We need a bench-top automatic washer for 96-well microplates. It's for the catalogue: teaching labs and small test labs who still wash ELISA plates by hand and can't justify the big machines. Expect about 200 a year. It should be a middle-priced product, so cost matters, but it has to wash properly. Users won't be trained, so loading must be obvious and from the front, and they must be able to take the needles off for cleaning without tools and without pulling hoses.

It has to take any plate to ANSI/SLAS 1 to 4 (127.76 x 85.48 x 14.35 mm, wells at 9 mm pitch, about 11 mm deep and 6.8 mm across, 0.1 kg filled). One wash means emptying every well and refilling it with up to 300 microlitres, in under two minutes for the whole plate. No more than 5 microlitres may stay behind after suction. People press on the plate to seat it, so allow 10 N there. If a plate is laid badly or something is left on it, the needles mustn't press with more than 2 N. If one suction channel clogs during a four-wash programme, the spill has to stay on the machine, and no liquid may get near the mains.

Benches are crowded. Keep it within 300 mm wide, 150 mm high and 430 mm deep when closed, not counting hoses, and within 600 mm deep with the plate out for loading. One person should be able to carry it, so under 9 kg without bottles. It runs on 100 V mains and is rated at 50 W. Wash and waste bottles stand outside. How you make it and who supplies the parts is up to you.

## Design

**What two minutes and 5 microlitres demand**

A dip to the well floor and back is about 32 mm of travel. At 20 mm/s that takes 1.6 s. A single needle pair would need 96 × 1.6 = 154 s for the dips alone, so it fails. A full 96-channel head needs 192 needles and a manifold to match, too much for a middle-priced product. Eight channels need twelve dips, about 20 s of motion. Twelve channels would save four dips but need 24 needles instead of 16, and the plate turned sideways adds 42 mm of width, twice the room left.

To leave 5 microlitres in a 6.8 mm well, the suction tips must stand on the floor. This drives the head design.

**Move the plate, not the hoses**

Either the head travels over a still plate or the plate travels under the head. A travelling head drags both hoses through 99 mm and makes the user load under the needles. I move the plate on a tray. It has 161 mm of travel: 99 mm for the columns, the rest for a priming trough, loading and homing. At the loading place the tray stands 135 mm out of the front and the plate lifts straight up.

The head only moves vertically, by 22 mm. Its lift stands to the left of the tray and reaches over with an arm. A bridge would need a second guide on the right, where only 16 mm remain between tray and housing.

**A tray that hangs forward of its guide**

The guide sits under the tray's tail, so nothing stands under the plate at loading. The plate's centre is 165 mm ahead of the guide block, and a 10 N hand gives 1,650 N·mm. Two bushes 52 mm apart on an 8 mm hardened rod take it. Even if one section of rod took the whole moment, the stress would be 1,650 / 49.5 = 33 MPa.

Two rods would have to be exactly parallel. I use one rod, plus an acetal slider in a grooved aluminium rail that only stops the tray from rolling. Its tongue has sideways room, so the rail needs no fine alignment in that direction.

A NEMA 17 stepper drives a 2 mm pitch belt through 20 teeth, 40 mm a turn. Its 0.26 N·m holding torque gives 0.26 / 0.00637 = 41 N at standstill; I rate the drive at 20 N. The overhanging tray and plate load bushes and slider with about 18 N in all, so friction at 0.2 is about 4 N, and acceleration takes under 1 N. An eighth-step is 0.025 mm, and the needles have 1.8 mm to the well wall.

**Needles that rest by weight**

The lift is a NEMA 14 stepper with a Tr8x2 screw. The lead angle is atan(2 / 7π) = 5.2 degrees, below the friction angle of acetal on steel, so with the motor's detent the head stays up without power. A belt lift would have no such lock. The moving parts weigh about 3.4 N and the overhang adds about 3 N of friction, against 30 N rated.

The lift can also push with 55 N, far over the 2 N limit. So it doesn't push the needles at all. The head clamps to an acetal carrier that hangs on two shoulder screws in the arm and can rise 17 mm. Whatever the tips meet bears the head and carrier, 0.13 kg or 1.3 N, and the small drag of slots and hoses. The slots widen downward so that the row can level itself.

The tips touch the floor after 14.65 mm and the arm goes on to 16 mm. The extra 1.35 mm absorbs tray droop, bush play and lower floors. The suction tips are ground to 5 degrees, so a 1.2 mm tube standing on the floor stays open by 1.2 × tan 5° = 0.105 mm. A film that deep over 36.3 mm² is 3.8 microlitres.

**Taking the head off**

The PVC manifold carries eight suction and eight dispense needles. Both hoses stay clamped to the carrier. The head plugs onto two O-ring spigots and two dowels, and two thumb screws hold it. With the screws out it still hangs on the dowels until it is pulled off.

**Where spills go**

A clogged channel leaves twelve wells filling. If they already hold 0.3 ml each, four washes overflow 12 × (0.3 + 4 × 0.3 − 0.4) = 13.2 ml. The tray's nest is a closed dish with three sumps 1.5 mm deep, which hold 14 ml. A drip pan under the tray catches what misses and lifts out without tools.

A splash wall divides the housing. Pumps, valve and mechanism are on the wet right side; mains inlet, supply and main board are on the dry left. The wall has a gasket under its foot, a foam lip round its edge and grommets for the leads. Three weep holes drain the wet floor.

**Processes for 200 a year**

Moulds would not pay back at this volume. The housing, deck and brackets are 1.2 to 2 mm steel, laser cut and folded; where cover, rear panel, surround and deck are screwed on, the holes are 4 mm for M3 to take up bending scatter. Base plate, tray, lift stand, carriage and arm are milled from 6061, with the holes that must agree cut in one holding where possible. Rods are turned, hardened and ground. The shield is hot-bent acrylic. The drip pan and the vent hood are formed ABS; two hoods are formed as one and cut apart.

**Bought parts, cables and hoses**

I buy the motors, belt, pulley, bushes, bearings, a 24 V 52 W supply, a diaphragm liquid pump, a vacuum pump, a pinch valve, two optical home switches and a reed switch for the shield. The liquid pump has a 1 bar relief valve, so blocked needles load the hoses no further.

Both motors and home switches stand still. Only the tray's flat earth strap and the two silicone head hoses flex. A clip under the lift's top plate keeps the hoses above the tray.

**Assembly and service**

The mechanism is built complete on its own base plate, then lowered onto four studs with levelling nuts. The splash wall, pump deck, supply, board, shield surround, head and rear panel follow, then the cover with the vent hood glued on, and last the air filter, drip pan and shield. The ribbon and earth lead are long enough to lay the cover beside the base. The wash hose, which the valve pinches, is replaced with the cover off.

**Check against the brief**

- Plates: met for the nominal plate, which has about 0.8 mm of room each way in the 86.3 x 128.6 mm pocket. The standard's tolerance of 0.5 mm allows 85.98 x 128.26 mm. A pocket of 86 x 128.3 mm would leave such a plate 0.02 mm, and milling scatter alone could shut it out. This one leaves it 0.3 mm; the largest plates are to be tested. The nominal plate can lie 0.4 mm off centre, and the needles' 1.8 mm to the well wall has room for that.
- Obvious loading from the front: the tray comes out to the user and the pocket's sloped rim guides the plate in; to be tested with untrained users.
- 300 microlitres: a well has room for about 400, and the pump gives a column its 2.4 ml in 0.5 s. That each needle gives its share isn't shown; the doses must be measured.
- Two minutes: to be tested. Motion takes 20 s and filling about 6 s at the pump's 5 ml/s, leaving over 90 s for suction.
- 5 microlitres: to be tested; 3.8 estimated for a tip on the floor. The limit is a film of 0.138 mm, so a tip may stand only 0.03 mm higher. The scatter of needle heights and well floors must be worked out first, and may call for a flatter grind.
- 10 N seating load: met. Even at the plate's front edge, 228 mm ahead of the guide block, the hand adds only 2,280 / 49.5 = 46 MPa in the rod, and the tray's weight under 10; 420 stainless yields at about 345 MPa even unhardened. Across the sumps, counted as 1.5 mm thick throughout, the tray sees 1,180 / 36 = 33 of 276 MPa.
- 2 N at the needles: to be tested. The weight is 1.3 N, and the drag of slots and hoses comes on top. This holds for anything that rides in on the tray with the shield on. The float covers heights up to 68.2 mm above the bench, even at the lift's lower stop; a seated plate reaches 64.6 mm and the shield's mouth ends at 68 mm. With the shield off, a taller object could use up the float, and the lift could then drive the needles into a hand with 55 N. So a magnet on the shield holds a reed switch closed, which a finger can't do. With the shield off, the switch opens and acts like the stop key: a gate on the main board cuts motors, pumps and valve by itself, and the controller ends the programme. A broken lead does the same. With only the motors cut, the liquid pump would go on filling the same eight wells. When the shield is lifted, the magnet on its left leg, 17 mm lower, passes the switch and could keep it closed. So the switch's own magnet is glued in with its poles the other way round: about halfway the two cancel, and the switch opens. How far the shield can be lifted before the switch opens is to be tested.
- Clogged channel: the sumps have 14 ml for 13.2 ml, but 0.1 mm less depth would use up the difference, so their depth may only be toleranced upward; that the whole spill runs into them is to be tested.
- Liquid away from mains: separated inside by the wall; the seals are to be tested, and so are spills over the vents above the supply. A spill down the cover's side could drip through open vents, so a hood is glued over them that opens only downward, 8 mm below the lowest slot. Its mouth of 30 cm² is as large as the slots together, but the warm air has to turn down to leave it, so the supply's temperature under it is to be tested.
- Head off without tools or hoses: met. The shield lifts off its magnets, two thumb screws free the head, and both hoses stay on the carrier.
- Size: met. 279 of 300 mm wide over switch and vent hood, 127 of 150 mm high, 382 of 430 mm deep over the air filter, 519 of 600 mm with the tray fully out.
- Mass: 7.5 kg estimated, to be weighed.
- 100 V: met; the supply takes 100 to 240 V. 50 W: to be tested; pumps and valve take 22 W together, motors, electronics and the supply's losses come on top. The total must be worked out, since a 52 W supply doesn't hold it to 50.
- Price: not costed; parts and labour must be added up before release.

Still open: the tray can push a finger with up to 35 N. Moving it takes only about 5 N, so its motor current must be lowered before release.

Other trade-offs: neither axis has an encoder, so a lost step shows only at the next homing. The belt's teeth run on a plain idler rim. The nest must be wiped by hand.

design.py (build123d, millimetres) builds the pieces and their assembly, and ends with product, the parts list, where each made piece names the folder of its shop programs. Its other words: bodies: what moves as one, the first standing still; joins: how the copies of a body hold; joints: a tree, each at 0 in the pose drawn; after: joints that move first; holds_by: the pair that keeps a setting, or hand, or load; stops: copies that meet at the end of a range; couples: gears, screws, belts and cables; cables: drawn only; order: each copy with the way it comes from, and how far; show: about six seconds of the product at work; in_place: wound, tied or threaded where it sits; yearly: how many are made in a year; spec: the ratings, loads, sizes and flows of such a product; drives: what moves each axis; tools: tool points with their payload; unit: two parts of one bought reducer or screw. Part 1 of 4:

FILE: design.py
"""Automatic microplate washer: a tray steps a 96-well plate under an eight-channel head that dips into the wells."""

import math
from typing import NamedTuple

from build123d import *


UP, DOWN, RIGHT, LEFT, BACK, FRONT = (0, 0, 1), (0, 0, -1), (1, 0, 0), (-1, 0, 0), (0, 1, 0), (0, -1, 0)
LOW = (Align.CENTER, Align.CENTER, Align.MIN)
PITCH = {3: 0.5, 4: 0.7, 5: 0.8, 6: 1, 8: 1.25, 10: 1.5}
M3_FREE, M4_FREE, M3_SINK, M3_CLINCH, M4_CLINCH = 3.4, 4.5, 6.8, 4.2, 5.4
M3_LOOSE = 4  # takes up the scatter of bent sheet
REAM_STOCK, REAM_ROOM = 0.2, 0.6  # a reamer's pilot hole is so much narrower and deeper


class Holes(NamedTuple):
    """Like holes: their mouths, the way into the metal, and how they are finished (drill, flat, ream, bore or tap)."""

    at: list
    way: tuple
    d: float
    depth: float
    kind: str = "drill"
    blind: bool = False
    mouth: float = 0  # diameter of the 90 degree lead-in or countersink

    @property
    def pilot(self):
        """Diameter and depth of the hole that is drilled first."""
        less, more = {"tap": (PITCH.get(self.d, 0), 3 * PITCH.get(self.d, 0)), "ream": (REAM_STOCK, REAM_ROOM)}.get(self.kind, (0, 0))
        return self.d - less, self.depth + more * self.blind

    def cut(self):
        with Locations(*[Plane(p, z_dir=self.way) for p in self.at]):
            Cylinder(self.d / 2, self.depth, align=LOW, mode=Mode.SUBTRACT)
            if self.pilot[1] > self.depth:
                Cylinder(self.pilot[0] / 2, self.pilot[1], align=LOW, mode=Mode.SUBTRACT)
            if self.mouth:
                Cone(self.mouth / 2, self.d / 2, (self.mouth - self.d) / 2, align=LOW, mode=Mode.SUBTRACT)

    def far_end(self, mouth=0):
        """The same holes, as they are entered from their other end."""
        return self._replace(at=moved(self.at, Vector(self.way) * self.depth), way=tuple(-Vector(self.way)), mouth=mouth or self.mouth)

    def seats(self, on=(0, 0, 0), out=0.0, turned=False):
        """A place at each mouth, for a piece that lies at on; its z points out of the hole, or into it if turned."""
        way = Vector(self.way)
        return [Plane(Vector(p) + Vector(on) - way * out, z_dir=way if turned else -way).location for p in self.at]

    def threads(self):
        return [{"male": False, "d": self.d, "pitch": PITCH[self.d], "from": p, "to": Vector(p) + Vector(self.way) * self.depth} for p in self.at]


def grid(xs, ys, z):
    return [(x, y, z) for y in ys for x in xs]


def both(half, middle=0):
    return middle - half, middle + half


def row(count, pitch, middle=0):
    return [middle + (k - (count - 1) / 2) * pitch for k in range(count)]


def moved(points, by):
    return [tuple(Vector(p) + Vector(by)) for p in points]


# Housing
WIDTH, DEPTH, HEIGHT = 250, 355, 126
FOOT_D, FOOT_H, SEAM, LEAN, NOSE_R = 20, 10, 39, 12, 12
T, R = 1.2, 1.2  # sheet, and inside radius of its bends
BEND, GAP = T + R, 0.4
SIDE = WIDTH / 2
BASE_X = SIDE - T - 0.3
WALL_X, FLOOR = BASE_X - T, FOOT_H + T
BASE_TOP, BASE_LAP, BASE_PEAK, LAP_Y = SEAM - 0.6, 52, 122.5, 66
REAR_Y, LIP = DEPTH - 2 * T, 14  # rear face of the base; return flanges
SKIRT_Y = 308  # where the cover's side starts to rise to the rear corner
NOSE_RUN = NOSE_R * math.tan(math.radians(45 - LEAN / 2))
NOSE_Y = (HEIGHT - SEAM) * math.tan(math.radians(LEAN)) + NOSE_RUN
TRAY_X, BAY_Y = 59, 40
SHIELD_W, SHIELD_T, SHIELD_GAP, MOUTH_W, MOUTH_Z = 130, 3, 0.5, 100, 68
BAY_X = TRAY_X - SHIELD_W / 2
VENT_L, VENT_W, VENT_PITCH, VENT_COUNT, VENT_AT = 36, 3, (45, 7), (3, 9), (233, 87.5)
BADGE_W, BADGE_H, BADGE_T, BADGE_X, BADGE_Z = 24, 34, 0.8, -96.5, 92
SWITCH_AT, SWITCH_CUT = (BASE_X, 37, 23.5), (19.2, 12.9)
TAB_X, TAB_END, RECEPTACLE_END, BOOT_L = 3.5, 17.1, 27.5, 31  # the switch's tabs, and how far they, their receptacles and the boot reach behind the bezel
FOOT_HOLES = Holes(grid(both(103), (25, DEPTH - 25), FLOOR), DOWN, M4_CLINCH, T)
SIDE_HOLES = [Holes([(s * WALL_X, 80, 44.5)], (s, 0, 0), M3_CLINCH, T) for s in (-1, 1)]

# Rear panel
REAR_HOLES = Holes([(x, REAR_Y - T, z) for z in (40, 102) for x in both(116)], BACK, M3_CLINCH, T)
LIP_HOLES = Holes([(x, REAR_Y, HEIGHT - 8.5) for x in both(80)], BACK, M3_CLINCH, T)
INLET_AT, INLET_CUT, INLET_BODY, INLET_REACH = (-80, REAR_Y + T, 52), (27.5, 47.5), 20, 27
INLET_POLES = {"live": (-7, 11), "earth": (0, 15), "neutral": (7, 11)}
INLET_BOOT, BOOT_STEP, BOOT_WALL = (6, 40), 6, 1.2  # the boot begins and ends so far behind the flange; only above its step does it reach over the receptacles
INLET_HOLES = Holes([(x, REAR_Y, INLET_AT[2]) for x in both(18, INLET_AT[0])], BACK, M3_FREE, T)
WASH_X, WASH_Z, WASTE_X, VACUUM_X, EXHAUST_X, SUCTION_Z = -4, 78, 34, 62, 90, 100
FITTING_HOLES = Holes([(x, REAR_Y + T, z) for x, z in ((WASH_X, WASH_Z), (WASTE_X, SUCTION_Z), (EXHAUST_X, SUCTION_Z))], FRONT, 8.5, T)
FILTER_HOLE = Holes([(VACUUM_X, REAR_Y + T, SUCTION_Z)], FRONT, 10.5, T)
REAR_FLANGE_Z = 32
FILTER_TAP, FILTER_L = Holes([(0, 0, 6)], DOWN, 6, 6, "tap"), 22
LOOM_X = -47
SOCKET_HOLES = Holes([(LOOM_X, REAR_Y + T, SUCTION_Z)], FRONT, 8.5, T)

# Key panel
PANEL_X, PANEL_Y, PANEL_W, PANEL_L = -57, 132, 62, 165
OVERLAY_T, KEY_RISE, KEY_L, KEY_R, LAMP_D = 0.28, 0.6, 15, 2.5, 3
DISPLAY_LAP, LAMP_LAP = 1, 0.4  # the overlay hides the rims of displays and lamps
FILM_T, KEY_HOLE = 0.25, 9  # the red filter film under the overlay, and the holes for the key stems
KEYS = [(x, 2, 15) for x in row(3, 18.5)] + [(18.5, -23, 15)] + [(x, y, 18) for y in (-49, -70) for x in both(12.5)]  # x, y, width
DISPLAYS, DISPLAY_L, DISPLAY_H = [(-8, 26, 25), (-13.5, -26, 12.6)], 19, 7.6  # x, y, width
LAMPS = [(-20, y) for y in row(3, 12, 58)]
BOARD_T, STANDOFF_H = 1.6, 8
PANEL_EDGES = (-PANEL_W / 2, 22.5)  # the board ends on the dry side of the splash wall
PANEL_SCREWS = Holes(grid((PANEL_EDGES[0] + 5, PANEL_EDGES[1] - 4), (-60, -11, 76), 0), UP, 3.2, BOARD_T)
PANEL_BOARD = (PANEL_X, PANEL_Y, HEIGHT - STANDOFF_H - BOARD_T)

# Microplate, ANSI/SLAS 1 to 4
PLATE_L, PLATE_W, PLATE_H, WELL_PITCH, WELL_D, WELL_DEPTH, WELLS = 127.76, 85.48, 14.35, 9, 6.8, 11, (8, 12)
PLATE_FLANGE = 6.1  # the standard's medium flange
PLATE_SKIRT = (1.2, 2.3)  # the skirt's wall, and the hollow under the wells

TRAY_OUT, TRAY_IN, HEAD_DOWN, HEAD_UP = -51, 110, -17, 5
LOADING, DIP, PRIMING, PARKED = -49, -16, -13, 4  # at DIP the needles stand on the well floor, and the arm has gone 1.35 further
BED_T, SEAT_DEPTH, SEAT_PLAY, CORNER = 6, 1, 0.05, 2.5
NUT_H, WASHER_H = 3.2, 0.8
LEVEL_NUT_H, LEVEL_GAP = 2, 1.2  # the thin levelling nuts are set so far off the floor, clear of the studs' plain shanks
BED = FLOOR + LEVEL_GAP + LEVEL_NUT_H + WASHER_H + BED_T
HEAD_Y = 36
PLATE_Y = HEAD_Y - (WELLS[1] - 1) * WELL_PITCH / 2

# Tray guide
ROD_X, ROD_Z, ROD_D, ROD_CHAMFER, RUN_PLAY, PRESS = 24, 12, 8, 0.5, 0.04, 0.03
BLOCK_Y, BLOCK_L, BLOCK_W, BLOCK_TOP, BOSS_L = 151, 60, 20, 14, 20
BUSH_L, BUSH_WALL, BUSH_FLANGE, BUSH_OVERSIZE = 10, 1, 1, 0.06
BUFFER_D, BUFFER_T = 15, 3
SUPPORT_W, SUPPORT_T, SUPPORT_H = 26, 10, 20
BUFFER_YS = (BLOCK_Y + TRAY_OUT - BLOCK_L / 2 - BUSH_FLANGE - BUFFER_T, BLOCK_Y + TRAY_IN + BLOCK_L / 2 + BUSH_FLANGE)
SUPPORTS = [(ROD_X, y, BED - SEAT_DEPTH) for y in (BUFFER_YS[0] - SUPPORT_T / 2, BUFFER_YS[1] + BUFFER_T + SUPPORT_T / 2)]
ROD_L = SUPPORTS[1][1] - SUPPORTS[0][1] + SUPPORT_T
SUPPORT_SCREWS = Holes(grid(both(9), [0], SUPPORT_H), DOWN, M3_FREE, SUPPORT_H)
SUPPORT_SET = Holes([(0, 0, SUPPORT_H)], DOWN, 3, SUPPORT_H - ROD_Z - SEAT_DEPTH - 3, "tap")
SUPPORT_BORE = Holes([(0, -SUPPORT_T / 2, ROD_Z + SEAT_DEPTH)], BACK, ROD_D, SUPPORT_T, "ream", mouth=ROD_D + 1)
RAIL_AT, RAIL_W, RAIL_H, RAIL_L, GROOVE_Z, GROOVE_H, GROOVE_DEPTH = (95, 182, BED), 16, 20, 200, 7, 6, 6
RAIL_SCREWS = Holes(grid([3], row(3, 88), RAIL_H), DOWN, M3_FREE, RAIL_H)
SLIDER_W, SLIDER_L, SLIDER_PLAY = 12, 24, (0.05, 0.2)  # play under and over the tongue
SLIDER_H = ROD_Z + BLOCK_TOP - GROOVE_Z - SLIDER_PLAY[0]
TONGUE_Z = GROOVE_H - sum(SLIDER_PLAY) - SLIDER_H
SLIDER_SCREWS = Holes(grid([0], both(7), 0), DOWN, 3, 9, "tap", True)

# Belt drive: 20 teeth of 2 mm give 40 mm a turn, 0.025 mm an eighth-step
BELT_X, IDLER_Y, BELT_L, BELT_W, BELT_T, BELT_PITCH, TEETH, PULLEY_D = 51, 73, 550, 6, 0.7, 2, 20, 12.2
MOTOR_Y = IDLER_Y + (BELT_L - TEETH * BELT_PITCH) / 2
BOSS_X = BELT_X - PULLEY_D / 2 - BELT_T - ROD_X
BLOCK_AT = (ROD_X, BLOCK_Y, BED + ROD_Z)
BLOCK_BORE = Holes([(0, -BLOCK_L / 2, 0)], BACK, ROD_D + 2 * BUSH_WALL, BLOCK_L, "ream", mouth=ROD_D + 3)
BLOCK_SCREWS = Holes(grid([0], both(12), BLOCK_TOP), DOWN, 3, 10, "tap")
BLOCK_DOWELS = Holes(grid([0], both(22), BLOCK_TOP), DOWN, 3, 4, "ream", True, 3.6)
BLOCK_CLAMP = Holes([(BOSS_X, 0, z) for z in both(6.5)], LEFT, 3, 7.5, "tap", True)
CLAMP_T, CLAMP_SLOT, CLAMP_GROOVE, CLAMP_GROOVES = 4, 6.4, (1.2, 0.8), 9
CLAMP_SCREWS = Holes([(p[2], 0, 0) for p in BLOCK_CLAMP.at], DOWN, M3_FREE, CLAMP_T)
TRAY_MOTOR, TRAY_MOTOR_L, TRAY_MOTOR_BOLTS, PILOT_D, SHAFT_D, SHAFT_L = 42, 34, 31, 22, 5, 20  # NEMA 17
TRAY_MOTOR_TAPS = Holes(grid(both(TRAY_MOTOR_BOLTS / 2), both(TRAY_MOTOR_BOLTS / 2), 0), DOWN, 3, 4.5, "tap")
BRACKET_T, BRACKET_H, BRACKET_X, BRACKET_FOOT = 2, 22, 27, 42
BRACKET_SLOTS, BRACKET_SLOT_L = Holes(grid(both(36), both(13), BRACKET_T), DOWN, M3_FREE, BRACKET_T), 7.4
BRACKET_AT = (BELT_X, MOTOR_Y, BED)
PULLEY_HUB, PULLEY_FACE, PULLEY_RIM, PULLEY_SET_Z, SHAFT_FLAT = 7.5, 7.4, 16, -7.4, 2
PULLEY_SETS = [Holes([Vector(way) * PULLEY_RIM / 2 + Vector(0, 0, PULLEY_SET_Z)], tuple(-Vector(way)), 3, (PULLEY_RIM - SHAFT_D) / 2) for way in (RIGHT, BACK)]
BEARING_D, BEARING_BORE, BEARING_W = 9, 4, 4  # 684
WHEEL_FACE, WHEEL_RIM, WHEEL_L, WHEEL_SEAT = 7, 17, 9, BEARING_D - 0.01  # the seat is N7
WHEEL_PROFILE = [(4, 0), (WHEEL_RIM / 2, 0), (WHEEL_RIM / 2, 1), (PULLEY_D / 2, 1), (PULLEY_D / 2, 1 + WHEEL_FACE), (WHEEL_RIM / 2, 1 + WHEEL_FACE), (WHEEL_RIM / 2, WHEEL_L),
                 (BEARING_D / 2 + 0.3, WHEEL_L), (WHEEL_SEAT / 2, WHEEL_L - 0.3), (WHEEL_SEAT / 2, 1), (4, 1)]
POST_D, POST_COLLAR, POST_SHOULDER, CLIP_D, CLIP_W = 6, 10, ROD_Z - WHEEL_L / 2 + 1, 3.2, 0.65
POST_GROOVE = POST_SHOULDER + 2 * BEARING_W
POST_SPIGOT = [(POST_D / 2 - 0.4, -5.5), ((POST_D + PRESS) / 2, -4.8), ((POST_D + PRESS) / 2, 0), (POST_COLLAR / 2, 0)]
POST_PIN = [(POST_COLLAR / 2, POST_SHOULDER - 2), (2.6, POST_SHOULDER - 2), (2.6, POST_SHOULDER), (BEARING_BORE / 2, POST_SHOULDER), (BEARING_BORE / 2, POST_GROOVE + 1.7), (BEARING_BORE / 2 - 0.3, POST_GROOVE + 2)]

# Tray
TRAY_W, TRAY_T, TRAY_FRONT, TRAY_BACK, TRAY_EDGE = 95, 6.5, -86, 189, 0.5
TRAY_AT = (TRAY_X, 0, BED + ROD_Z + BLOCK_TOP)
POCKET_W, POCKET_L, POCKET_DEPTH, POCKET_R = 86.3, 128.6, 3.5, 2  # the largest plate, 85.98 x 128.26, has 0.3 to spare
LEAD_IN, LEAD_IN_ANGLE = 1.5, 30  # the pocket's rim guides a plate that is laid 1.9 aside
LEAD_IN_H = LEAD_IN / math.tan(math.radians(LEAD_IN_ANGLE))
# The nest is a closed dish that is wiped at the loading place. Three sumps hold 14 ml under the plate, which is five washes with one
# suction needle blocked; they cut into the rim, past the plate's skirt, to let a spill in and the air out
SUMP_DEPTH, SUMP_RUN, SUMP_PAST, SUMP_W, SUMP_RIB, SUMP_R = 1.5, 54, LEAD_IN + 0.2, 30, 3, 3
SUMPS = [((s * (SUMP_W / 2 + SUMP_RIB), s * (POCKET_W / 2 + SUMP_PAST)), both(SUMP_RUN, PLATE_Y)) for s in (-1, 1)] + [(both(SUMP_W / 2), (PLATE_Y - SUMP_RUN, PLATE_Y + POCKET_L / 2 + SUMP_PAST))]
NEST = TRAY_AT[2] + TRAY_T - POCKET_DEPTH
TROUGH_Y, TROUGH_L, TROUGH_W, TROUGH_H, TROUGH_ROOM, TROUGH_SEAT = 63, 86, 18, 12, (70, 12, 10), 2.5
SPILLWAY = (SUMP_W, 2.5)  # a notch in the trough's front wall leads an overflow to the middle sump
TROUGH_SCREWS = Holes(grid(both(39), [0], TROUGH_H), DOWN, M3_FREE, TROUGH_H)
SLIDER_AT = (RAIL_AT[0] - RAIL_W / 2 - 1 - SLIDER_W / 2, BLOCK_Y, TRAY_AT[2])
FLAG_W, FLAG_FOOT, FLAG_DROP = 10, 38.5, 27.5
FLAG_AT = (-1.5, TRAY_BACK - FLAG_W / 2, TRAY_AT[2] + TRAY_T)
FLAG_SCREWS = Holes(grid((18.5, 32.5), [0], T), DOWN, M3_FREE, T)


def on_tray(holes, at, z=TRAY_T):
    return [(at[0] + p[0] - TRAY_X, at[1] + p[1], z) for p in holes.at]


TRAY_SCREWS = Holes(on_tray(BLOCK_SCREWS, BLOCK_AT) + on_tray(SLIDER_SCREWS, SLIDER_AT), DOWN, M3_FREE, TRAY_T, mouth=M3_SINK)
TRAY_DOWELS = Holes(on_tray(BLOCK_DOWELS, BLOCK_AT), DOWN, 3, TRAY_T, "ream", mouth=3.6)
TRAY_FLAG_TAPS = Holes(on_tray(FLAG_SCREWS, FLAG_AT), DOWN, 3, TRAY_T, "tap")
TRAY_TROUGH_TAPS = Holes(on_tray(TROUGH_SCREWS, (TRAY_X, TROUGH_Y), TRAY_T - TROUGH_SEAT), DOWN, 3, TRAY_T - TROUGH_SEAT, "tap")
FRONT_STUD = (79, 88)
TRAY_ACCESS = Holes([(FRONT_STUD[0] - TRAY_X, FRONT_STUD[1], TRAY_T)], DOWN, 14, TRAY_T, "flat")  # lets a socket reach the nut below
SENSOR_H, SENSOR_EAR = 10.8, 2.5
SENSOR_SCREWS = Holes(grid(both(9.5), [0], SENSOR_EAR), DOWN, 3.3, SENSOR_EAR)
TRAY_SENSOR = (FLAG_AT[0], FLAG_AT[1] + TRAY_IN, BED)

# The tray's earth strap is flat and high-flex: 6 x 1.2, 1 mm2 of 0.05 strands. It rolls in a groove of the tray and one of the bed, on a radius of
# 11 thicknesses. A clamp squeezes it by a sixth at each end, and 20 mm stay straight before each clamp at the ends of travel
STRAP_X, STRAP_T, STRAP_GROOVE, STRAP_STRAIGHT, STRAP_CLAMP = 66, 1.2, (7, 1), 20, (23, 8, 2)
STRAP_CLAMP_YS = (168, 168 + (TRAY_IN + TRAY_OUT) / 2)  # on the tray and on the bed
STRAP_BIGHT = STRAP_CLAMP_YS[0] - STRAP_CLAMP[1] / 2 - STRAP_STRAIGHT + TRAY_OUT / 2
STRAP_RUNS = [(STRAP_BIGHT + shift / 2 - 5, y + 12) for shift, y in zip((-TRAY_IN, TRAY_OUT), STRAP_CLAMP_YS)]  # the two grooves' ends
STRAP_SCREWS = Holes(grid(both(7.5), [0], STRAP_CLAMP[2]), DOWN, M3_FREE, STRAP_CLAMP[2])
STRAP_LUGS = [(STRAP_X - 22, STRAP_CLAMP_YS[0] + 14), (STRAP_X, STRAP_CLAMP_YS[1] + 32)]  # on the tray it is folded aside to its terminal
TRAY_STRAP_TAPS = Holes(on_tray(STRAP_SCREWS, (STRAP_X, STRAP_CLAMP_YS[0])), DOWN, 3, TRAY_T, "tap")
TRAY_BOND = Holes([(STRAP_LUGS[0][0] - TRAY_X, STRAP_LUGS[0][1], TRAY_T)], DOWN, 4, TRAY_T, "tap")

# Lift: Tr8x2 gives 0.01 mm a full step
LIFT_X, LIFT_Y, LIFT_ROD_D, LIFT_ROD_Y, LEAD, SCREW_D, SCREW_L = -11, 94, 6, 24, 2, 8, 60
LIFT_MOTOR, LIFT_MOTOR_L, LIFT_MOTOR_BOLTS = 35, 28, 26  # NEMA 14
LIFT_MOTOR_TAPS = Holes(grid(both(LIFT_MOTOR_BOLTS / 2), both(LIFT_MOTOR_BOLTS / 2), 0), DOWN, 3, 4.5, "tap")
STAND_W, STAND_L, STAND_H, STAND_SHELF, STAND_SPAN = 36, 62, 34, 5, 37
STAND_AT = (LIFT_X, LIFT_Y, BED - SEAT_DEPTH)
STAND_TOP = STAND_AT[2] + STAND_H
STAND_PILOT = Holes([(0, 0, STAND_H)], DOWN, PILOT_D, STAND_SHELF, "bore")
STAND_MOTOR = Holes(moved(LIFT_MOTOR_TAPS.at, (0, 0, STAND_H)), DOWN, M3_FREE, STAND_SHELF)
STAND_RODS = Holes(grid([0], both(LIFT_ROD_Y), STAND_H), DOWN, LIFT_ROD_D, 14, "ream", True, LIFT_ROD_D + 1)
STAND_SCREWS = Holes(grid(both(12), both(25), STAND_H), DOWN, M3_FREE, STAND_H)
STAND_RECESS = Holes(STAND_SCREWS.at, DOWN, 6, 4, "flat", True)
COLLAR_D, COLLAR_H = 10, 3  # the arm passes the front rod's upper collar
COLLAR_HOLE = Holes([(0, 0, COLLAR_H)], DOWN, 5.85, COLLAR_H, mouth=6.7)
CARRIAGE_W, CARRIAGE_L, CARRIAGE_H = 26, 60, 34
CARRIAGE_AT = (LIFT_X, LIFT_Y, STAND_TOP + COLLAR_H + BUSH_FLANGE - HEAD_DOWN)
CROWN = CARRIAGE_AT[2] + CARRIAGE_H + BUSH_FLANGE + HEAD_UP + COLLAR_H
LIFT_ROD_L, LIFT_ROD_SEAT = CROWN - STAND_TOP + STAND_RODS.depth, STAND_RODS.depth - 1
LIFT_ROD_TAP = Holes([(0, 0, LIFT_ROD_L)], DOWN, 3, 6.5, "tap", True)
LIFT_NUT_D, LIFT_NUT_L, LIFT_NUT_FLANGE, LIFT_NUT_T, LIFT_NUT_CIRCLE = 10.2, 11.5, 22, 3.5, 16  # Tr8 flange nut
NUT_SEAT = CARRIAGE_H - 7
LIFT_NUT_SCREWS = Holes([(LIFT_NUT_CIRCLE / 2 * math.cos(a), LIFT_NUT_CIRCLE / 2 * math.sin(a), LIFT_NUT_T) for a in map(math.radians, range(45, 360, 90))], DOWN, M3_FREE, LIFT_NUT_T)
CARRIAGE_BORES = Holes(grid([0], both(LIFT_ROD_Y), CARRIAGE_H), DOWN, LIFT_ROD_D + 2 * BUSH_WALL, CARRIAGE_H, "ream", mouth=LIFT_ROD_D + 3)
CARRIAGE_RECESS = Holes([(0, 0, CARRIAGE_H)], DOWN, 22.5, CARRIAGE_H - NUT_SEAT, "flat", True)
CARRIAGE_NUT = Holes([(0, 0, NUT_SEAT)], DOWN, 10.3, NUT_SEAT, mouth=11)
CARRIAGE_NUT_TAPS = Holes([(x, y, NUT_SEAT) for x, y, _ in LIFT_NUT_SCREWS.at], DOWN, 3, 8, "tap", True)
CARRIAGE_ARM_TAPS = Holes([(-8, -CARRIAGE_L / 2, 29), (8, -CARRIAGE_L / 2, 16)], BACK, 3, 7.5, "tap", True)
CARRIAGE_DOWELS = Holes([(-x, y, z) for x, y, z in CARRIAGE_ARM_TAPS.at], BACK, 3, 4, "ream", True, 3.6)
CARRIAGE_FLAG_TAPS = Holes([(CARRIAGE_W / 2, 16, z) for z in (7, 19)], LEFT, 3, 6, "tap", True)
VANE_Y, VANE_W, VANE_TOP = 38, 12, 32.5
VANE_OUTLINE = [(11, 2), (VANE_Y + VANE_W / 2, 2), (VANE_Y + VANE_W / 2, VANE_TOP), (VANE_Y - VANE_W / 2, VANE_TOP), (VANE_Y - VANE_W / 2, 24), (11, 24)]
CROWN_T, VANE_X = 3, CARRIAGE_W / 2 + T / 2
SADDLE_X, SADDLE_Y, SADDLE_L = 47, 36, 16  # a clip under the top plate's ear keeps both head hoses up, out of the tray's way
CROWN_OUTLINE = [(-8, -29), (8, -29), (8, SADDLE_Y - SADDLE_L / 2), *[(SADDLE_X + 14, y) for y in both(SADDLE_L / 2, SADDLE_Y)], (-8, SADDLE_Y + SADDLE_L / 2)]
CROWN_SCREWS = Holes(grid([0], both(LIFT_ROD_Y), CROWN_T), DOWN, M3_FREE, CROWN_T)
CROWN_TAPS = Holes([(VANE_X + p[0], VANE_Y, CROWN_T) for p in SENSOR_SCREWS.at], DOWN, 3, CROWN_T, "tap")
LIFT_SENSOR = (LIFT_X + VANE_X, LIFT_Y + VANE_Y, CROWN)
SADDLE_AT = (LIFT_X + SADDLE_X, LIFT_Y + SADDLE_Y, CROWN)

# Head
HEAD_AT = (TRAY_X, HEAD_Y, BED + 67)
HEAD_L, HEAD_W, HEAD_H, BACKING_T, BACKING_L, ARM_T, ARM_DROP = 78, 18, 24, 3, 110, 8, 4
NEEDLE_XS, NEEDLE_GAP, GLUE_GAP = row(WELLS[0], WELL_PITCH), 2, 0.05  # the needles are set in epoxy, to a height jig
SUCTION_NEEDLE, DISPENSE_NEEDLE = (1.2, 0.15, 32, 20), (0.8, 0.15, 21, 17)  # diameter, wall, length, length that stands out
TIP_SLANT = 5  # a suction tip that stands on the well floor stays open by 0.1, which leaves 3.5 microlitres
SUCTION_BORE, SUPPLY_BORE = (NEEDLE_GAP / 2, 15.5, 5, 6), (-2.6, 6, 4.2, 5)  # y, z, diameter, thread of the plugs
PLUG_TAPS = [Holes([(s * HEAD_L / 2, y, z)], (-s, 0, 0), m, 5.5, "tap") for y, z, _, m in (SUCTION_BORE, SUPPLY_BORE) for s in (-1, 1)]
SUCTION_HOLES = Holes(grid(NEEDLE_XS, [NEEDLE_GAP / 2], 0), UP, SUCTION_NEEDLE[0] + GLUE_GAP, 13.5, blind=True)
DISPENSE_HOLES = Holes(grid(NEEDLE_XS, [-NEEDLE_GAP / 2], 0), UP, DISPENSE_NEEDLE[0] + GLUE_GAP, SUPPLY_BORE[1], blind=True)
PORT_SOCKETS = Holes([(WELL_PITCH, HEAD_W / 2, SUCTION_BORE[1]), (-WELL_PITCH, HEAD_W / 2, SUPPLY_BORE[1])], FRONT, 7.5, 5, "ream", True, 8.7)
PORT_WAYS = [Holes([at], FRONT, 3, HEAD_W / 2 - bore[0] - 0.5, blind=True) for at, bore in zip(PORT_SOCKETS.at, (SUCTION_BORE, SUPPLY_BORE))]
HEAD_TAPS = Holes([(x, HEAD_W / 2, 10) for x in both(3 * WELL_PITCH)], FRONT, 3, 7.8, "tap", True)
BACKING_Y = HEAD_W / 2 + BACKING_T
BACKING_SCREWS = Holes(moved(HEAD_TAPS.at, (0, BACKING_T, 0)), FRONT, M3_FREE, BACKING_T, mouth=M3_SINK)
BACKING_PORTS = Holes(moved(PORT_SOCKETS.at, (0, BACKING_T, 0)), FRONT, 9, BACKING_T)  # the O-rings pass untouched, and first meet the lead-ins of the sockets
THUMB_X = 48
BACKING_THUMBS = Holes([(x, BACKING_Y, 12) for x in both(THUMB_X)], FRONT, M4_FREE, BACKING_T)
BACKING_DOWELS = Holes([(x, BACKING_Y, 19.5) for x in both(THUMB_X)], FRONT, 3.2, BACKING_T, "ream", mouth=3.8)
THUMB_M, THUMB_THREAD, THUMB_RELIEF, THUMB_SHANK, THUMB_D, THUMB_H = 4, 10, (3, 2), (7, 16), 10, 6
THUMB_PROFILE = [(THUMB_M / 2 - 0.5, -THUMB_THREAD), (THUMB_M / 2, 0.5 - THUMB_THREAD), (THUMB_M / 2, 0), (THUMB_SHANK[0] / 2, 0), (THUMB_SHANK[0] / 2, THUMB_SHANK[1]),
                 (THUMB_D / 2 - 0.5, THUMB_SHANK[1]), (THUMB_D / 2, THUMB_SHANK[1] + 0.5), (THUMB_D / 2, THUMB_SHANK[1] + THUMB_H - 0.5), (THUMB_D / 2 - 0.5, THUMB_SHANK[1] + THUMB_H)]

FLOAT, CARRIER_T, CARRIER_DROP = -HEAD_DOWN, 8, 7
ARM_Y = BACKING_Y + CARRIER_T
HANGER_X, HANGER_Z, HANGER_D, HANGER_L, HANGER_HEAD, HANGER_THREAD = 38, 15, 4, 4, (7, 3), 6
FLOAT_PLAY, FLOAT_FLARE, CHANNEL_W = 0.15, 2, 10  # the slots widen downward, so that the head can't jam when one end is lifted
CHANNEL_XS, CHANNEL_DEPTH = both(HANGER_X - FLOAT_FLARE / 2), CARRIER_T - HANGER_L + FLOAT_PLAY
HEAD_DOWEL_L, HEAD_DOWEL_OUT, INSERT_D, INSERT_L = 16, 8.5, 5, 6
CARRIER_DOWELS = Holes(BACKING_DOWELS.at, BACK, 2.95, CARRIER_T, "ream", mouth=3.6)
CARRIER_INSERTS = Holes(BACKING_THUMBS.at, BACK, INSERT_D, CARRIER_T)
CARRIER_PORTS = Holes(BACKING_PORTS.at, BACK, 6, CARRIER_T, "ream", mouth=6.6)
TO_CARRIAGE = tuple(Vector(CARRIAGE_AT) - Vector(HEAD_AT) - Vector(0, ARM_T, 0))
ARM_ROOT, ARM_NOTCH = TO_CARRIAGE[0] - CARRIAGE_W / 2, (12, 4.5)  # a hose's notch: width, and depth under the hose's middle
ARM_SCREWS = Holes(moved(CARRIAGE_ARM_TAPS.at, TO_CARRIAGE), BACK, M3_FREE, ARM_T)
ARM_DOWELS = Holes(moved(CARRIAGE_DOWELS.at, TO_CARRIAGE), BACK, 3, ARM_T, "ream", mouth=3.6)
ARM_HANGERS = Holes([(x, ARM_Y, HANGER_Z) for x in both(HANGER_X)], BACK, 3, ARM_T, "tap")

# Head ports: both hoses stay on the carrier, and the head plugs onto two spigots with O-rings 5 x 1.5, squeezed 20 percent
RING_BORE, RING_CORD, RING_Z, RING_GROOVE = 5, 1.5, BACKING_T + 2.6, (5.1, 2)
PORT_BORE, PORT_SEAT, SPIGOT_D, SPIGOT_L = 2.5, CARRIER_PORTS.d + 0.06, PORT_SOCKETS.d - 0.3, BACKING_T + PORT_SOCKETS.depth - 0.3
BARB_CONE, BARB_L, CLAMP_BAND = 4, 10, 4
WASH_BARB, WASTE_BARB = (4, 4.8), (4.8, 5.4)  # neck and ridge, for 3 x 5 and 4 x 6 hose
WASH_CLAMP, WASTE_CLAMP = 5.3, 6.2  # closed to these bores, the clamps squeeze the hoses' walls by a fifth
PORT_TIP, CLAMP_SET = -CARRIER_T - BARB_L, (BARB_L - BARB_CONE - CLAMP_BAND) / 2  # a clamp sits in the middle of its barb's neck


def port_profile(neck, ridge):
    return [(neck / 2 - 0.2, PORT_TIP), (ridge / 2, PORT_TIP + BARB_CONE), (ridge / 2, -CARRIER_T), (PORT_SEAT / 2, 1.5 - CARRIER_T),
            (PORT_SEAT / 2, 0), (SPIGOT_D / 2, 0), (SPIGOT_D / 2, SPIGOT_L - 0.5), (SPIGOT_D / 2 - 0.3, SPIGOT_L)]


def port_grooves(neck):
    """The barb's neck and the O-ring's groove: diameter, from, to."""
    return [(neck, PORT_TIP + BARB_CONE, -CARRIER_T), (RING_GROOVE[0], *both(RING_GROOVE[1] / 2, RING_Z))]


# Mechanism base, with z = 0 at its top
BED_OUTLINE = [(-31, 52), (75, 52), (106, 83), (106, MOTOR_Y + TRAY_MOTOR / 2), (-15, MOTOR_Y + TRAY_MOTOR / 2), (-15, 145), (-31, 145)]
BED_STUDS = Holes([(-25, 139, 0), (*FRONT_STUD, 0), (-5, 339, 0), (96, 296, 0)], DOWN, 5.5, BED_T)
BED_SEATS = [(x, y, SUPPORT_W, SUPPORT_T) for x, y, _ in SUPPORTS] + [(LIFT_X, LIFT_Y, STAND_W, STAND_L)]


def on_bed(holes, *places):
    return [(at[0] + p[0], at[1] + p[1], at[2] - BED) for at in places for p in holes.at]


BED_TAPS = Holes(on_bed(RAIL_SCREWS, RAIL_AT) + on_bed(BRACKET_SLOTS, BRACKET_AT) + on_bed(SENSOR_SCREWS, TRAY_SENSOR)
                 + on_bed(STRAP_SCREWS, (STRAP_X, STRAP_CLAMP_YS[1], BED)), DOWN, 3, BED_T, "tap")
BED_SEAT_TAPS = Holes(on_bed(SUPPORT_SCREWS, *SUPPORTS) + on_bed(STAND_SCREWS, STAND_AT), DOWN, 3, BED_T - SEAT_DEPTH, "tap")
BED_BOND = Holes([(*STRAP_LUGS[1], 0), (-8.5, 157, 0)], DOWN, 4, BED_T, "tap")  # for the earth leads to the tray and to the floor
BED_POST = Holes([(BELT_X, IDLER_Y, 0)], DOWN, POST_D, BED_T, "ream", mouth=POST_D + 0.8)

# Wash bay
MAGNET_D, MAGNET_H = 8, 2
ROOF_Z, ROOF_Y, LEG_Y, BULKHEAD_Y, BULKHEAD_X, POST_Y = HEIGHT - SHIELD_T - MAGNET_H, 29, 44, 68.2, 10, (85, 101)
SEAT_X, SEAT_Y = 55, 34.5  # two pins locate the shield in the roof; two magnets hold it there, and two more hold its legs
TAB_Z, TAB_W, TAB_INSET, TAB_RELIEF = 57, 16, SHIELD_T + MAGNET_H, 1.5
REED_Z, REED_W, REED_L, REED_GAP = 74, 6, 20, 1.5  # the shield switch lies end-on behind a fifth magnet, beside the head's way out; this magnet's poles are reversed against the leg magnet's, which passes the switch when the shield is lifted
SHIELD_PINS = Holes(grid(both(SEAT_X, TRAY_X), [SEAT_Y], HEIGHT), DOWN, 3.1, SHIELD_T)
ROOF_MAGNETS = grid(both(SEAT_X - 11, TRAY_X), [SEAT_Y], ROOF_Z)
HOSE_WINDOW = (TRAY_X - 16, TRAY_X + 16, 73, 114)
SURROUND_FEET = Holes([(BAY_X - 7.5, 20, FLOOR + T), (BAY_X - 7.5, 37, FLOOR + T), (WALL_X - 8, sum(POST_Y) / 2, FLOOR + T)], DOWN, M3_LOOSE, T)
CHEEK_STUDS = Holes([(BASE_X, 50, z) for z in (52, 110)], LEFT, 3, T)

# Drip pan: wider than the tray, it holds 25 ml of what misses the nest, and hangs loose by its rim between four posts. With the shield off
# it is lifted over the base's front wall and drawn out under the tray, to be emptied and washed
PAN_AT, PAN_T, PAN_RIM, PAN_BASIN, PAN_DEPTH, PAN_DRAFT, PAN_LIFT = (TRAY_X, 30, FOOT_H + 28), 1.5, (122, 50), (106, 45), 6, 10, 7.2
PAN_POSTS = [(-57, -14), (-57, 10), (57, -14), (57, 21.5)]  # the last stands behind the switch

# Vent hood: glued over the vents above the supply, it opens only downward. Two are formed as one, and cut apart at their mouths
HOOD_RIM, HOOD_BASIN, HOOD_DEPTH, HOOD_DRAFT, HOOD_Z = (146, 146), (130, 134), 24, 5, 50

# Pump deck
DECK_X, DECK_Y, DECK_Z, DECK_FOOT = (-17.2, 109.7), (194, 304), 61, 11
DECK_FEET = Holes(grid((DECK_X[0] - 6.5, DECK_X[1] + 6.5), (206, 292), FLOOR + T), DOWN, M3_LOOSE, T)
MOUNT_D, MOUNT_H, PUMP_FOOT_T = 10, 8, 2
VACUUM_AT = (76, 248, DECK_Z + MOUNT_H)
VACUUM_SCREWS = Holes(grid(both(25), both(34), PUMP_FOOT_T), DOWN, M3_FREE, PUMP_FOOT_T)
VACUUM_PORTS = [(x - VACUUM_AT[0], 42, SUCTION_Z - VACUUM_AT[2]) for x in (VACUUM_X, EXHAUST_X)]
LIQUID_AT, LIQUID_HEAD = (WASH_X, 272, DECK_Z), 30
RELIEF_CAP, RELIEF_SCREW = (14, 5), (4, 10)  # the relief valve on the liquid pump's head: diameters and lengths
LIQUID_SCREWS = Holes(grid([18], both(19.5), PUMP_FOOT_T), DOWN, M3_FREE, PUMP_FOOT_T)
VALVE_AT, VALVE_SIDE, VALVE_HEAD, VALVE_REACH = (9, 216, DECK_Z), 30, 16, 9 - WASH_X
VALVE_Z = WASH_Z - DECK_Z
VALVE_TAPS = Holes([(0, y, VALVE_Z) for y in both(11.5)], RIGHT, 3, 6, "tap")
VALVE_FEET = Holes(grid([-10], both(12), T), DOWN, M3_FREE, T)
DECK_HOLES = Holes([(at[0] + p[0], at[1] + p[1], DECK_Z - T) for holes, at in ((VACUUM_SCREWS, VACUUM_AT), (LIQUID_SCREWS, LIQUID_AT), (VALVE_FEET, VALVE_AT)) for p in holes.at], UP, M3_CLINCH, T)

# Dry side
SPLASH_X, SPLASH_END, SPLASH_TOP, SPLASH_FOOT = -33, 350, 123, 13.5
SEAL_W, SEAL_T, SEAL_SQUEEZE = 10, 3, 0.6  # a foam lip on the wall's wet face presses on the base, the cover and the rear panel
GASKET_W, GASKET_T, GASKET_Y = 10, 1, (10, SPLASH_END)  # the wall's foot lies on the dry side, and squeezes this strip by a fifth
SPLASH_SOLE = FLOOR + 0.8 * GASKET_T
SPLASH_FEET = Holes(grid([SPLASH_X - 6.5], row(5, 79, sum(GASKET_Y) / 2), SPLASH_SOLE + T), DOWN, M3_FREE, T)
WEEP_HOLES = Holes([(-23, 186, FOOT_H), (-23, 312, FOOT_H), (50, 250, FOOT_H)], UP, 6, T)  # a leak on the wet side runs out here
WAYS = {"lift motor": (LIFT_Y, 31), "lift home": (147, 105), "vacuum pump": (184, 91), "valve": (244, 67), "liquid pump": (250, 88), "tray home": (309, 92), "tray motor": (MOTOR_Y, 96), "shield": (53, 64)}
LOOM_Z, LOOM_CLIPS, LOOM_FAN = 94, (228, 288), (218, 195)  # the rear leads run in two clips high on the wall, far from the mains, and then fan out to their plugs
SADDLE_ROOM = SPLASH_X - LOOM_X - 3.5  # a loom clip's wide window ends so far from its foot
LEAD_D, CORE_D, CORE_PITCH, SWITCH_WAY = 3.5, 2.2, 2.6, (48.5, 27)
GROMMET_HOLES = Holes([(SPLASH_X, y, z) for y, z in WAYS.values()], RIGHT, 14, T)  # a lead's plug passes
SWITCH_LEAD_HOLE = Holes([(SPLASH_X, *SWITCH_WAY)], RIGHT, 9, T)
SUPPLY_AT, SUPPLY_SIZE, SPACER_D = (-80, 243, FOOT_H + STANDOFF_H), (82, 99, 30), M4_CLINCH  # it stands clear of the floor
SUPPLY_TAPS = Holes(grid(both(28), both(27.5), 0), UP, 3, 5, "tap")
TERMINALS = dict(zip(("plus", "minus", "earth", "neutral", "live"), [(x, SUPPLY_AT[1] + SUPPLY_SIZE[1] / 2, SUPPLY_AT[2] + 13) for x in row(5, 9.5, -91)]))
TERMINAL_DEPTH, TERMINAL_COVER = 4, (14, 8, 22)  # a core's insulation goes so far into the cover; the cover's depth, foot and top
MAINS_X, MAINS_YS, MAINS_Z = (TERMINALS["live"][0] + TERMINALS["neutral"][0]) / 2, (305.5, 324), 47  # live and neutral are tied together in an S of slack
OUTPUT_X, OUTPUT_Y, OUTPUT_Z = TERMINALS["plus"][0] + CORE_PITCH / 2, 301, 57  # the 24 V cores rise and go forward over the supply, tied likewise
TIE_W, TIE_T = 2.5, 1
EARTH_STUDS = [Holes([(-55, 316, FOOT_H)], UP, 4, T), Holes([(-88, REAR_Y + T, 106)], FRONT, 4, T), Holes([(-SIDE, 312, 110)], RIGHT, 4, T),
               Holes([(-24, BED_BOND.at[1][1], FOOT_H)], UP, 4, T)]  # in the dry floor, rear panel and cover, and beside the bed
LUG_T, LUG_L, LUG_D, LOCK_T = 0.8, 15, 4, 0.5
MAIN_AT, MAIN_W, MAIN_L = (-82, 103, FOOT_H + STANDOFF_H), 72, 166
MAIN_SCREWS = Holes(grid(both(31), (-68, 5, 78), BOARD_T), DOWN, 3.2, BOARD_T)
PLUG_H, PLUG_PITCH = {"XH": 10, "PH": 8}, {"XH": 2.5, "PH": 2}  # JST series: only the float, with two poles, and the shield switch, with three, have PH, so their leads can't be swapped with each other or the 24 V leads
RIBBON_H, MAIN_RIBBON = 13, (-27, -20)
PANEL_PLUG, RIBBON_WAYS, RIBBON_PITCH = (0, MAIN_AT[1] + MAIN_RIBBON[1] - PANEL_Y), 14, 1.27
POWER_PLUG, POWER_PLUG_H, POWER_PITCH = (-23, 64), 16.5, 3.96  # JST VH, whose contacts take the supply's cores
POWER_PINS = Holes(grid([POWER_PLUG[0] - 0.55], both(POWER_PITCH / 2, POWER_PLUG[1]), BOARD_T), DOWN, 1.7, BOARD_T)
PLUGS = {"valve": (29, 64, 2, "XH"), "liquid pump": (21, 64, 2, "XH"), "vacuum pump": (29, 44, 2, "XH"), "float": (21, 44, 2, "PH"),
         "tray home": (5, 64, 3, "XH"), "lift home": (13, 44, 3, "XH"), "tray motor": (13, 64, 4, "XH"), "lift motor": (16, -17, 4, "XH"), "shield": (16, -50, 3, "PH")}  # x, y, poles, series
CLIP_RISE, CLIP_XS, CLIP_Y = 5.5, (38, 56), 19  # the switch's cores cross the floor under the drip pan
FLOOR_NUTS = Holes([(x, y, FOOT_H) for holes in (SURROUND_FEET, DECK_FEET, SPLASH_FEET) for x, y, _ in holes.at], UP, M3_CLINCH, T)
MAIN_STANDOFFS = Holes([(MAIN_AT[0] + x, MAIN_AT[1] + y, FOOT_H) for x, y, _ in MAIN_SCREWS.at], UP, M3_CLINCH, T)
PAN_STANDOFFS = Holes([(PAN_AT[0] + x, PAN_AT[1] + y, FOOT_H) for x, y in PAN_POSTS], UP, M3_CLINCH, T)
FLOOR_STUDS = Holes([(x, y, FOOT_H) for x, y, _ in BED_STUDS.at], UP, 4, T)
SUPPLY_SPACERS = Holes([(SUPPLY_AT[0] + x, SUPPLY_AT[1] + y, FOOT_H) for x, y, _ in SUPPLY_TAPS.at], UP, SPACER_D, T)
PANEL_STANDOFFS = Holes([(PANEL_X + x, PANEL_Y + y, HEIGHT) for x, y, _ in PANEL_SCREWS.at], DOWN, M3_CLINCH, T)


# Features that many pieces share


def front(z, inset=0.0):
    """y of the leaning front at height z, or of a face that lies inset behind it."""
    return abs(z - SEAM) * math.tan(math.radians(LEAN)) + inset / math.cos(math.radians(LEAN))


def leaning(z):
    """A frame on the leaning front at height z: its y goes into the housing, its z up the slope."""
    return Plane((0, front(z), z), x_dir=RIGHT, z_dir=Vector(UP).rotate(Axis.X, -LEAN))


def block(xs, ys, zs, mode=Mode.ADD):
    with Locations((min(xs), min(ys), min(zs))):
        Box(*(abs(b - a) for a, b in (xs, ys, zs)), align=Align.MIN, mode=mode)


def peg(at, way, d, length, mode=Mode.ADD):
    with Locations(Plane(at, z_dir=way)):
        Cylinder(d / 2, length, align=LOW, mode=mode)


def outline(points, radius=0.0):
    """A closed outline; a point's third number, or else radius, rounds its corner."""
    with BuildSketch() as shape:
        Polygon(*[p[:2] for p in points], align=None)
        for p in points:
            if r := p[2] if len(p) > 2 else radius:
                fillet(shape.vertices().sort_by_distance((*p[:2], 0))[0], r)
    return shape.sketch


def strip(points, t=T, radii=None):
    """Section of a bent sheet: the points follow one face, and the metal lies to their left."""
    near = [Vector(p) for p in points]
    lefts = [Vector(a.Y - b.Y, b.X - a.X).normalized() for a, b in zip(near, near[1:])]
    sides = list(zip(lefts[:1] + lefts, lefts + lefts[-1:]))
    far = [p + (a + b) * (t / (1 + a.dot(b))) for p, (a, b) in zip(near, sides)]
    inside = [0, *(radii or [t] * (len(near) - 2)), 0]
    turns = [a.cross(b).Z for a, b in sides]
    return outline([(p.X, p.Y, r and r + t * (turn > 0)) for p, r, turn in zip(near, inside, turns)] + [(p.X, p.Y, r and r + t * (turn < 0)) for p, r, turn in zip(far, inside, turns)][::-1])


def along(axis, section, span, mode=Mode.ADD):
    """Extrudes a section over span along an axis. Its coordinates are y, z for "x"; x, z for "y"; x, y for "z"."""
    plane, way = {"x": (Plane.YZ, RIGHT), "y": (Plane.XZ, BACK), "z": (Plane.XY, UP)}[axis]
    extrude(Pos(Vector(way) * min(span)) * (plane * section), abs(span[1] - span[0]), dir=way, mode=mode)


def spun(profile):
    """Revolves a closed (radius, z) profile about z."""
    revolve(Plane.XZ * outline(profile), Axis.Z)


def hexagon(across, z0, z1, mode=Mode.ADD):
    with BuildSketch() as flats:
        RegularPolygon(across / 2, 6, major_radius=False)
    along("z", flats.sketch, (z0, z1), mode)


def rounded(x, y, w, h, r):
    return outline([(x - w / 2, y - h / 2), (x + w / 2, y - h / 2), (x + w / 2, y + h / 2), (x - w / 2, y + h / 2)], r)


def cut(*sets):
    for holes in sets:
        holes.cut()


def matching(holes, d, shift):
    """Clearance holes in the sheet that lies shift further along the given holes."""
    return Holes(moved(holes.at, Vector(holes.way) * shift), holes.way, d, T)

# Housing


def make_base():
    start, end, rise = front(FOOT_H) + BEND * math.tan(math.radians(45 - LEAN / 2)), REAR_Y - BEND, FOOT_H + BEND + T
    with BuildPart() as base:
        along("x", strip([(front(BASE_TOP), BASE_TOP), (front(FOOT_H), FOOT_H), (start + 5, FOOT_H)]), both(BASE_X - BEND))
        along("x", strip([(front(BASE_TOP), BASE_TOP), (front(rise + 0.5), rise + 0.5)]), both(BASE_X))
        along("y", strip([(-BASE_X, rise + 1), (-BASE_X, FOOT_H), (BASE_X, FOOT_H), (BASE_X, rise + 1)]), (start + T, end - T))
        along("x", strip([(end - 5, FOOT_H), (REAR_Y, FOOT_H), (REAR_Y, FOOT_H + LIP)]), both(BASE_X - LIP - 6))
        side = outline([(front(rise, T + GAP), rise), (end, rise), (end, BASE_PEAK), (end - 12, BASE_PEAK, 2), (SKIRT_Y - 8, BASE_LAP, 2), (LAP_Y, BASE_LAP, 2), (LAP_Y, BASE_TOP), (front(BASE_TOP, T + GAP), BASE_TOP)])
        for s in (-1, 1):
            along("x", side, (s * WALL_X, s * BASE_X))
            along("z", strip([(s * BASE_X, end - 3), (s * BASE_X, REAR_Y), (s * (BASE_X - LIP), REAR_Y)][::s]), (REAR_FLANGE_Z, BASE_PEAK))
        block((WALL_X, BASE_X), both(SWITCH_CUT[0] / 2, SWITCH_AT[1]), both(SWITCH_CUT[1] / 2, SWITCH_AT[2]), Mode.SUBTRACT)
        cut(FOOT_HOLES, *SIDE_HOLES, REAR_HOLES, FLOOR_NUTS, MAIN_STANDOFFS, PAN_STANDOFFS, FLOOR_STUDS, EARTH_STUDS[0], EARTH_STUDS[3], SUPPLY_SPACERS, WEEP_HOLES)
    return base.part


def nose(inset, z0, back, top):
    """A side plate's outline inside the front and the round nose, from z0 up to top and back to the points given."""
    radius = NOSE_R - inset
    if top == HEIGHT - inset:
        return outline([(front(z0, inset), z0), *back, (front(top, inset), top, radius)])
    centre, lean = Vector(NOSE_Y, HEIGHT - NOSE_R), math.radians(LEAN)
    tangent = centre + Vector(-math.cos(lean), math.sin(lean)) * radius
    crest = Vector(centre.X - math.sqrt(radius**2 - (top - centre.Y) ** 2), top)
    with BuildSketch() as plate:
        with BuildLine():
            Polyline(tangent, (front(z0, inset), z0), *back, crest)
            RadiusArc(crest, tangent, -radius)
        make_face()
    return plate.sketch


def make_cover():
    brow, end = HEIGHT - BEND - T, DEPTH - BEND - T
    with BuildPart() as cover:
        along("x", strip([(DEPTH, HEIGHT - LIP), (DEPTH, HEIGHT), (front(HEIGHT), HEIGHT), (0, SEAM)], radii=[R, NOSE_R - T]), both(SIDE - BEND))
        along("x", strip([(NOSE_Y + 0.5, HEIGHT), (front(HEIGHT), HEIGHT), (0, SEAM)], radii=[NOSE_R - T]), (-SIDE, -SIDE + BEND))
        block((BAY_X - 0.5, SIDE), (-1, BAY_Y), (0, HEIGHT + 1), Mode.SUBTRACT)
        skirt = [(SKIRT_Y, SEAM), (end, brow - 1), (end, brow)]
        along("x", nose(T + GAP, SEAM, skirt, brow), (-SIDE, -SIDE + T))
        along("x", outline([(BAY_Y, SEAM), *skirt, (BAY_Y, brow)]), (SIDE - T, SIDE))
        with BuildSketch(mode=Mode.PRIVATE) as vents:
            with Locations(VENT_AT), GridLocations(*VENT_PITCH, *VENT_COUNT):
                SlotOverall(VENT_L, VENT_W)
        for s, start in ((-1, NOSE_Y + 2), (1, BAY_Y)):
            along("y", strip([(s * SIDE, brow - 1), (s * SIDE, HEIGHT), (s * (SIDE - 5), HEIGHT)][::s]), (start, end))
            along("x", vents.sketch, (s * (SIDE - T), s * SIDE), Mode.SUBTRACT)  # those on the left cool the supply
        for x, y, w in DISPLAYS:
            block(both(w / 2 + 0.5, PANEL_X + x), both(DISPLAY_L / 2 + 0.5, PANEL_Y + y), (HEIGHT - T, HEIGHT), Mode.SUBTRACT)
        Holes([(PANEL_X + x, PANEL_Y + y, HEIGHT) for x, y, _ in KEYS], DOWN, KEY_HOLE, T).cut()
        Holes([(PANEL_X + x, PANEL_Y + y, HEIGHT) for x, y in LAMPS], DOWN, LAMP_D + 1, T).cut()
        cut(PANEL_STANDOFFS, EARTH_STUDS[2], matching(LIP_HOLES, M3_LOOSE, T), *[matching(h, M3_LOOSE, SIDE - T - WALL_X) for h in SIDE_HOLES])
    return cover.part


def make_rear_panel():
    with BuildPart() as panel:
        along("y", rounded(0, (FOOT_H + BASE_PEAK) / 2, 2 * BASE_X, BASE_PEAK - FOOT_H, 2), (REAR_Y, REAR_Y + T))
        along("y", rounded(INLET_AT[0], INLET_AT[2], *INLET_CUT, 1), (REAR_Y, REAR_Y + T), Mode.SUBTRACT)
        cut(matching(REAR_HOLES, M3_LOOSE, T), LIP_HOLES, INLET_HOLES, FITTING_HOLES, FILTER_HOLE, SOCKET_HOLES, EARTH_STUDS[1])
    return panel.part


def make_splash_wall():  # its front edge backs the cover against a knock
    low, inset = SPLASH_SOLE + BEND, T + 0.6
    with BuildPart() as wall:
        along("x", nose(inset, SEAM, [(front(low, inset), low), (SPLASH_END, low), (SPLASH_END, SPLASH_TOP)], SPLASH_TOP), (SPLASH_X, SPLASH_X + T))
        along("y", strip([(SPLASH_X + T - SPLASH_FOOT, SPLASH_SOLE), (SPLASH_X + T, SPLASH_SOLE), (SPLASH_X + T, low + 3)]), GASKET_Y)
        cut(SPLASH_FEET, GROMMET_HOLES, SWITCH_LEAD_HOLE)
    return wall.part


def make_wall_gasket():
    with BuildPart() as gasket:
        along("z", rounded(SPLASH_FEET.at[0][0], sum(GASKET_Y) / 2, GASKET_W, GASKET_Y[1] - GASKET_Y[0], 1), (0, GASKET_T))
        Holes([(x, y, 0) for x, y, _ in SPLASH_FEET.at], UP, M3_FREE, GASKET_T).cut()
    return gasket.part


def make_wall_seal():
    near, far, sole, lip = T - SEAL_SQUEEZE, T + SEAL_W, FLOOR - SEAL_SQUEEZE, FOOT_H + LIP
    rear, top, brow = REAR_Y + SEAL_SQUEEZE, HEIGHT - near, HEIGHT - far
    outside = [(front(sole, near), sole, 2), (front(SEAM, near), SEAM), (front(top, near), top, NOSE_R - near), (rear + T, top, 2), (rear + T, BASE_PEAK), (rear, BASE_PEAK),
               (rear, lip), (rear - T, lip), (rear - T, sole, 2)]
    inside = [(REAR_Y - SEAL_W, sole), (REAR_Y - SEAL_W, brow, 3), (front(brow, far), brow, 3), (front(SEAM, far), SEAM), (front(sole, far), sole)]
    with BuildPart() as seal:
        along("x", outline(outside + inside), (SPLASH_X + T, SPLASH_X + T + SEAL_T))
    return seal.part


def make_surround():
    brow, inset, low = ROOF_Z - BEND - T, SHIELD_T + SHIELD_GAP, FLOOR + BEND + T
    slope, root = leaning(TAB_Z), TAB_INSET + BEND + T
    ear = [tuple(slope.from_local_coords((0, root, s * TAB_W / 2)))[1:] for s in (1, -1)]
    with BuildPart() as surround:
        along("y", strip([(WALL_X, brow - 1), (WALL_X, ROOF_Z), (BAY_X, ROOF_Z), (BAY_X, brow - 1)]), (ROOF_Y, LEG_Y))
        along("y", strip([(WALL_X, brow - 1), (WALL_X, ROOF_Z), (BULKHEAD_X, ROOF_Z)]), (LEG_Y, BULKHEAD_Y - BEND - T))
        along("x", strip([(BULKHEAD_Y, MOUTH_Z), (BULKHEAD_Y, ROOF_Z), (LEG_Y, ROOF_Z)]), (BULKHEAD_X, WALL_X - BEND - T))
        block((TRAY_X + MOUTH_W / 2, WALL_X - BEND - T), (BULKHEAD_Y - T, BULKHEAD_Y), (SEAM - 3, MOUTH_Z))
        along("y", rounded(TRAY_X, sum(HOSE_WINDOW[2:]) / 2, HOSE_WINDOW[1] - HOSE_WINDOW[0], HOSE_WINDOW[3] - HOSE_WINDOW[2], 4), (BULKHEAD_Y - T, BULKHEAD_Y), Mode.SUBTRACT)
        along("x", outline([(front(low, inset), low), (LEG_Y, low), (LEG_Y, brow), (front(brow, inset) + 2, brow), (front(brow - 3, inset), brow - 3), (front(SEAM, inset), SEAM)]), (BAY_X, BAY_X + T))
        along("y", strip([(BAY_X - 12.5, FLOOR), (BAY_X + T, FLOOR), (BAY_X + T, low + 1)]), (14, LEG_Y))
        along("x", outline([(POST_Y[0], low), (POST_Y[1], low), (POST_Y[1], MOUTH_Z), (BULKHEAD_Y + 4, brow), (ROOF_Y, brow), (ROOF_Y, MOUTH_Z), *ear,
                            (ROOF_Y, SEAM + 6), (LAP_Y, SEAM + 6), (LAP_Y + 8, BASE_LAP - 2), (POST_Y[0], BASE_LAP - 2)]), (WALL_X - T, WALL_X))
        along("y", strip([(WALL_X - 13, FLOOR), (WALL_X, FLOOR), (WALL_X, low + 1)]), POST_Y)
        extrude(slope * rounded(BAY_X, 0, 4 * T, 2 * root, 0), TAB_W / 2 + TAB_RELIEF, both=True, mode=Mode.SUBTRACT)
        for corners in ([(BAY_X, root + 1), (BAY_X, TAB_INSET), (TRAY_X - MOUTH_W / 2, TAB_INSET)], [(TRAY_X + MOUTH_W / 2, TAB_INSET), (WALL_X, TAB_INSET), (WALL_X, root)]):
            extrude(slope * strip(corners), TAB_W / 2, both=True)
        cut(SURROUND_FEET, matching(CHEEK_STUDS, M3_FREE, T), matching(SHIELD_PINS, 3.6, HEIGHT - ROOF_Z))
    return surround.part


def make_cheek():
    inset = SHIELD_T + SHIELD_GAP
    top = HEIGHT - inset
    with BuildPart() as cheek:
        along("x", nose(inset, BASE_TOP + GAP, [(LAP_Y - 4, BASE_TOP + GAP), (LAP_Y - 4, top)], top), (WALL_X, BASE_X))
        CHEEK_STUDS.cut()
    return cheek.part
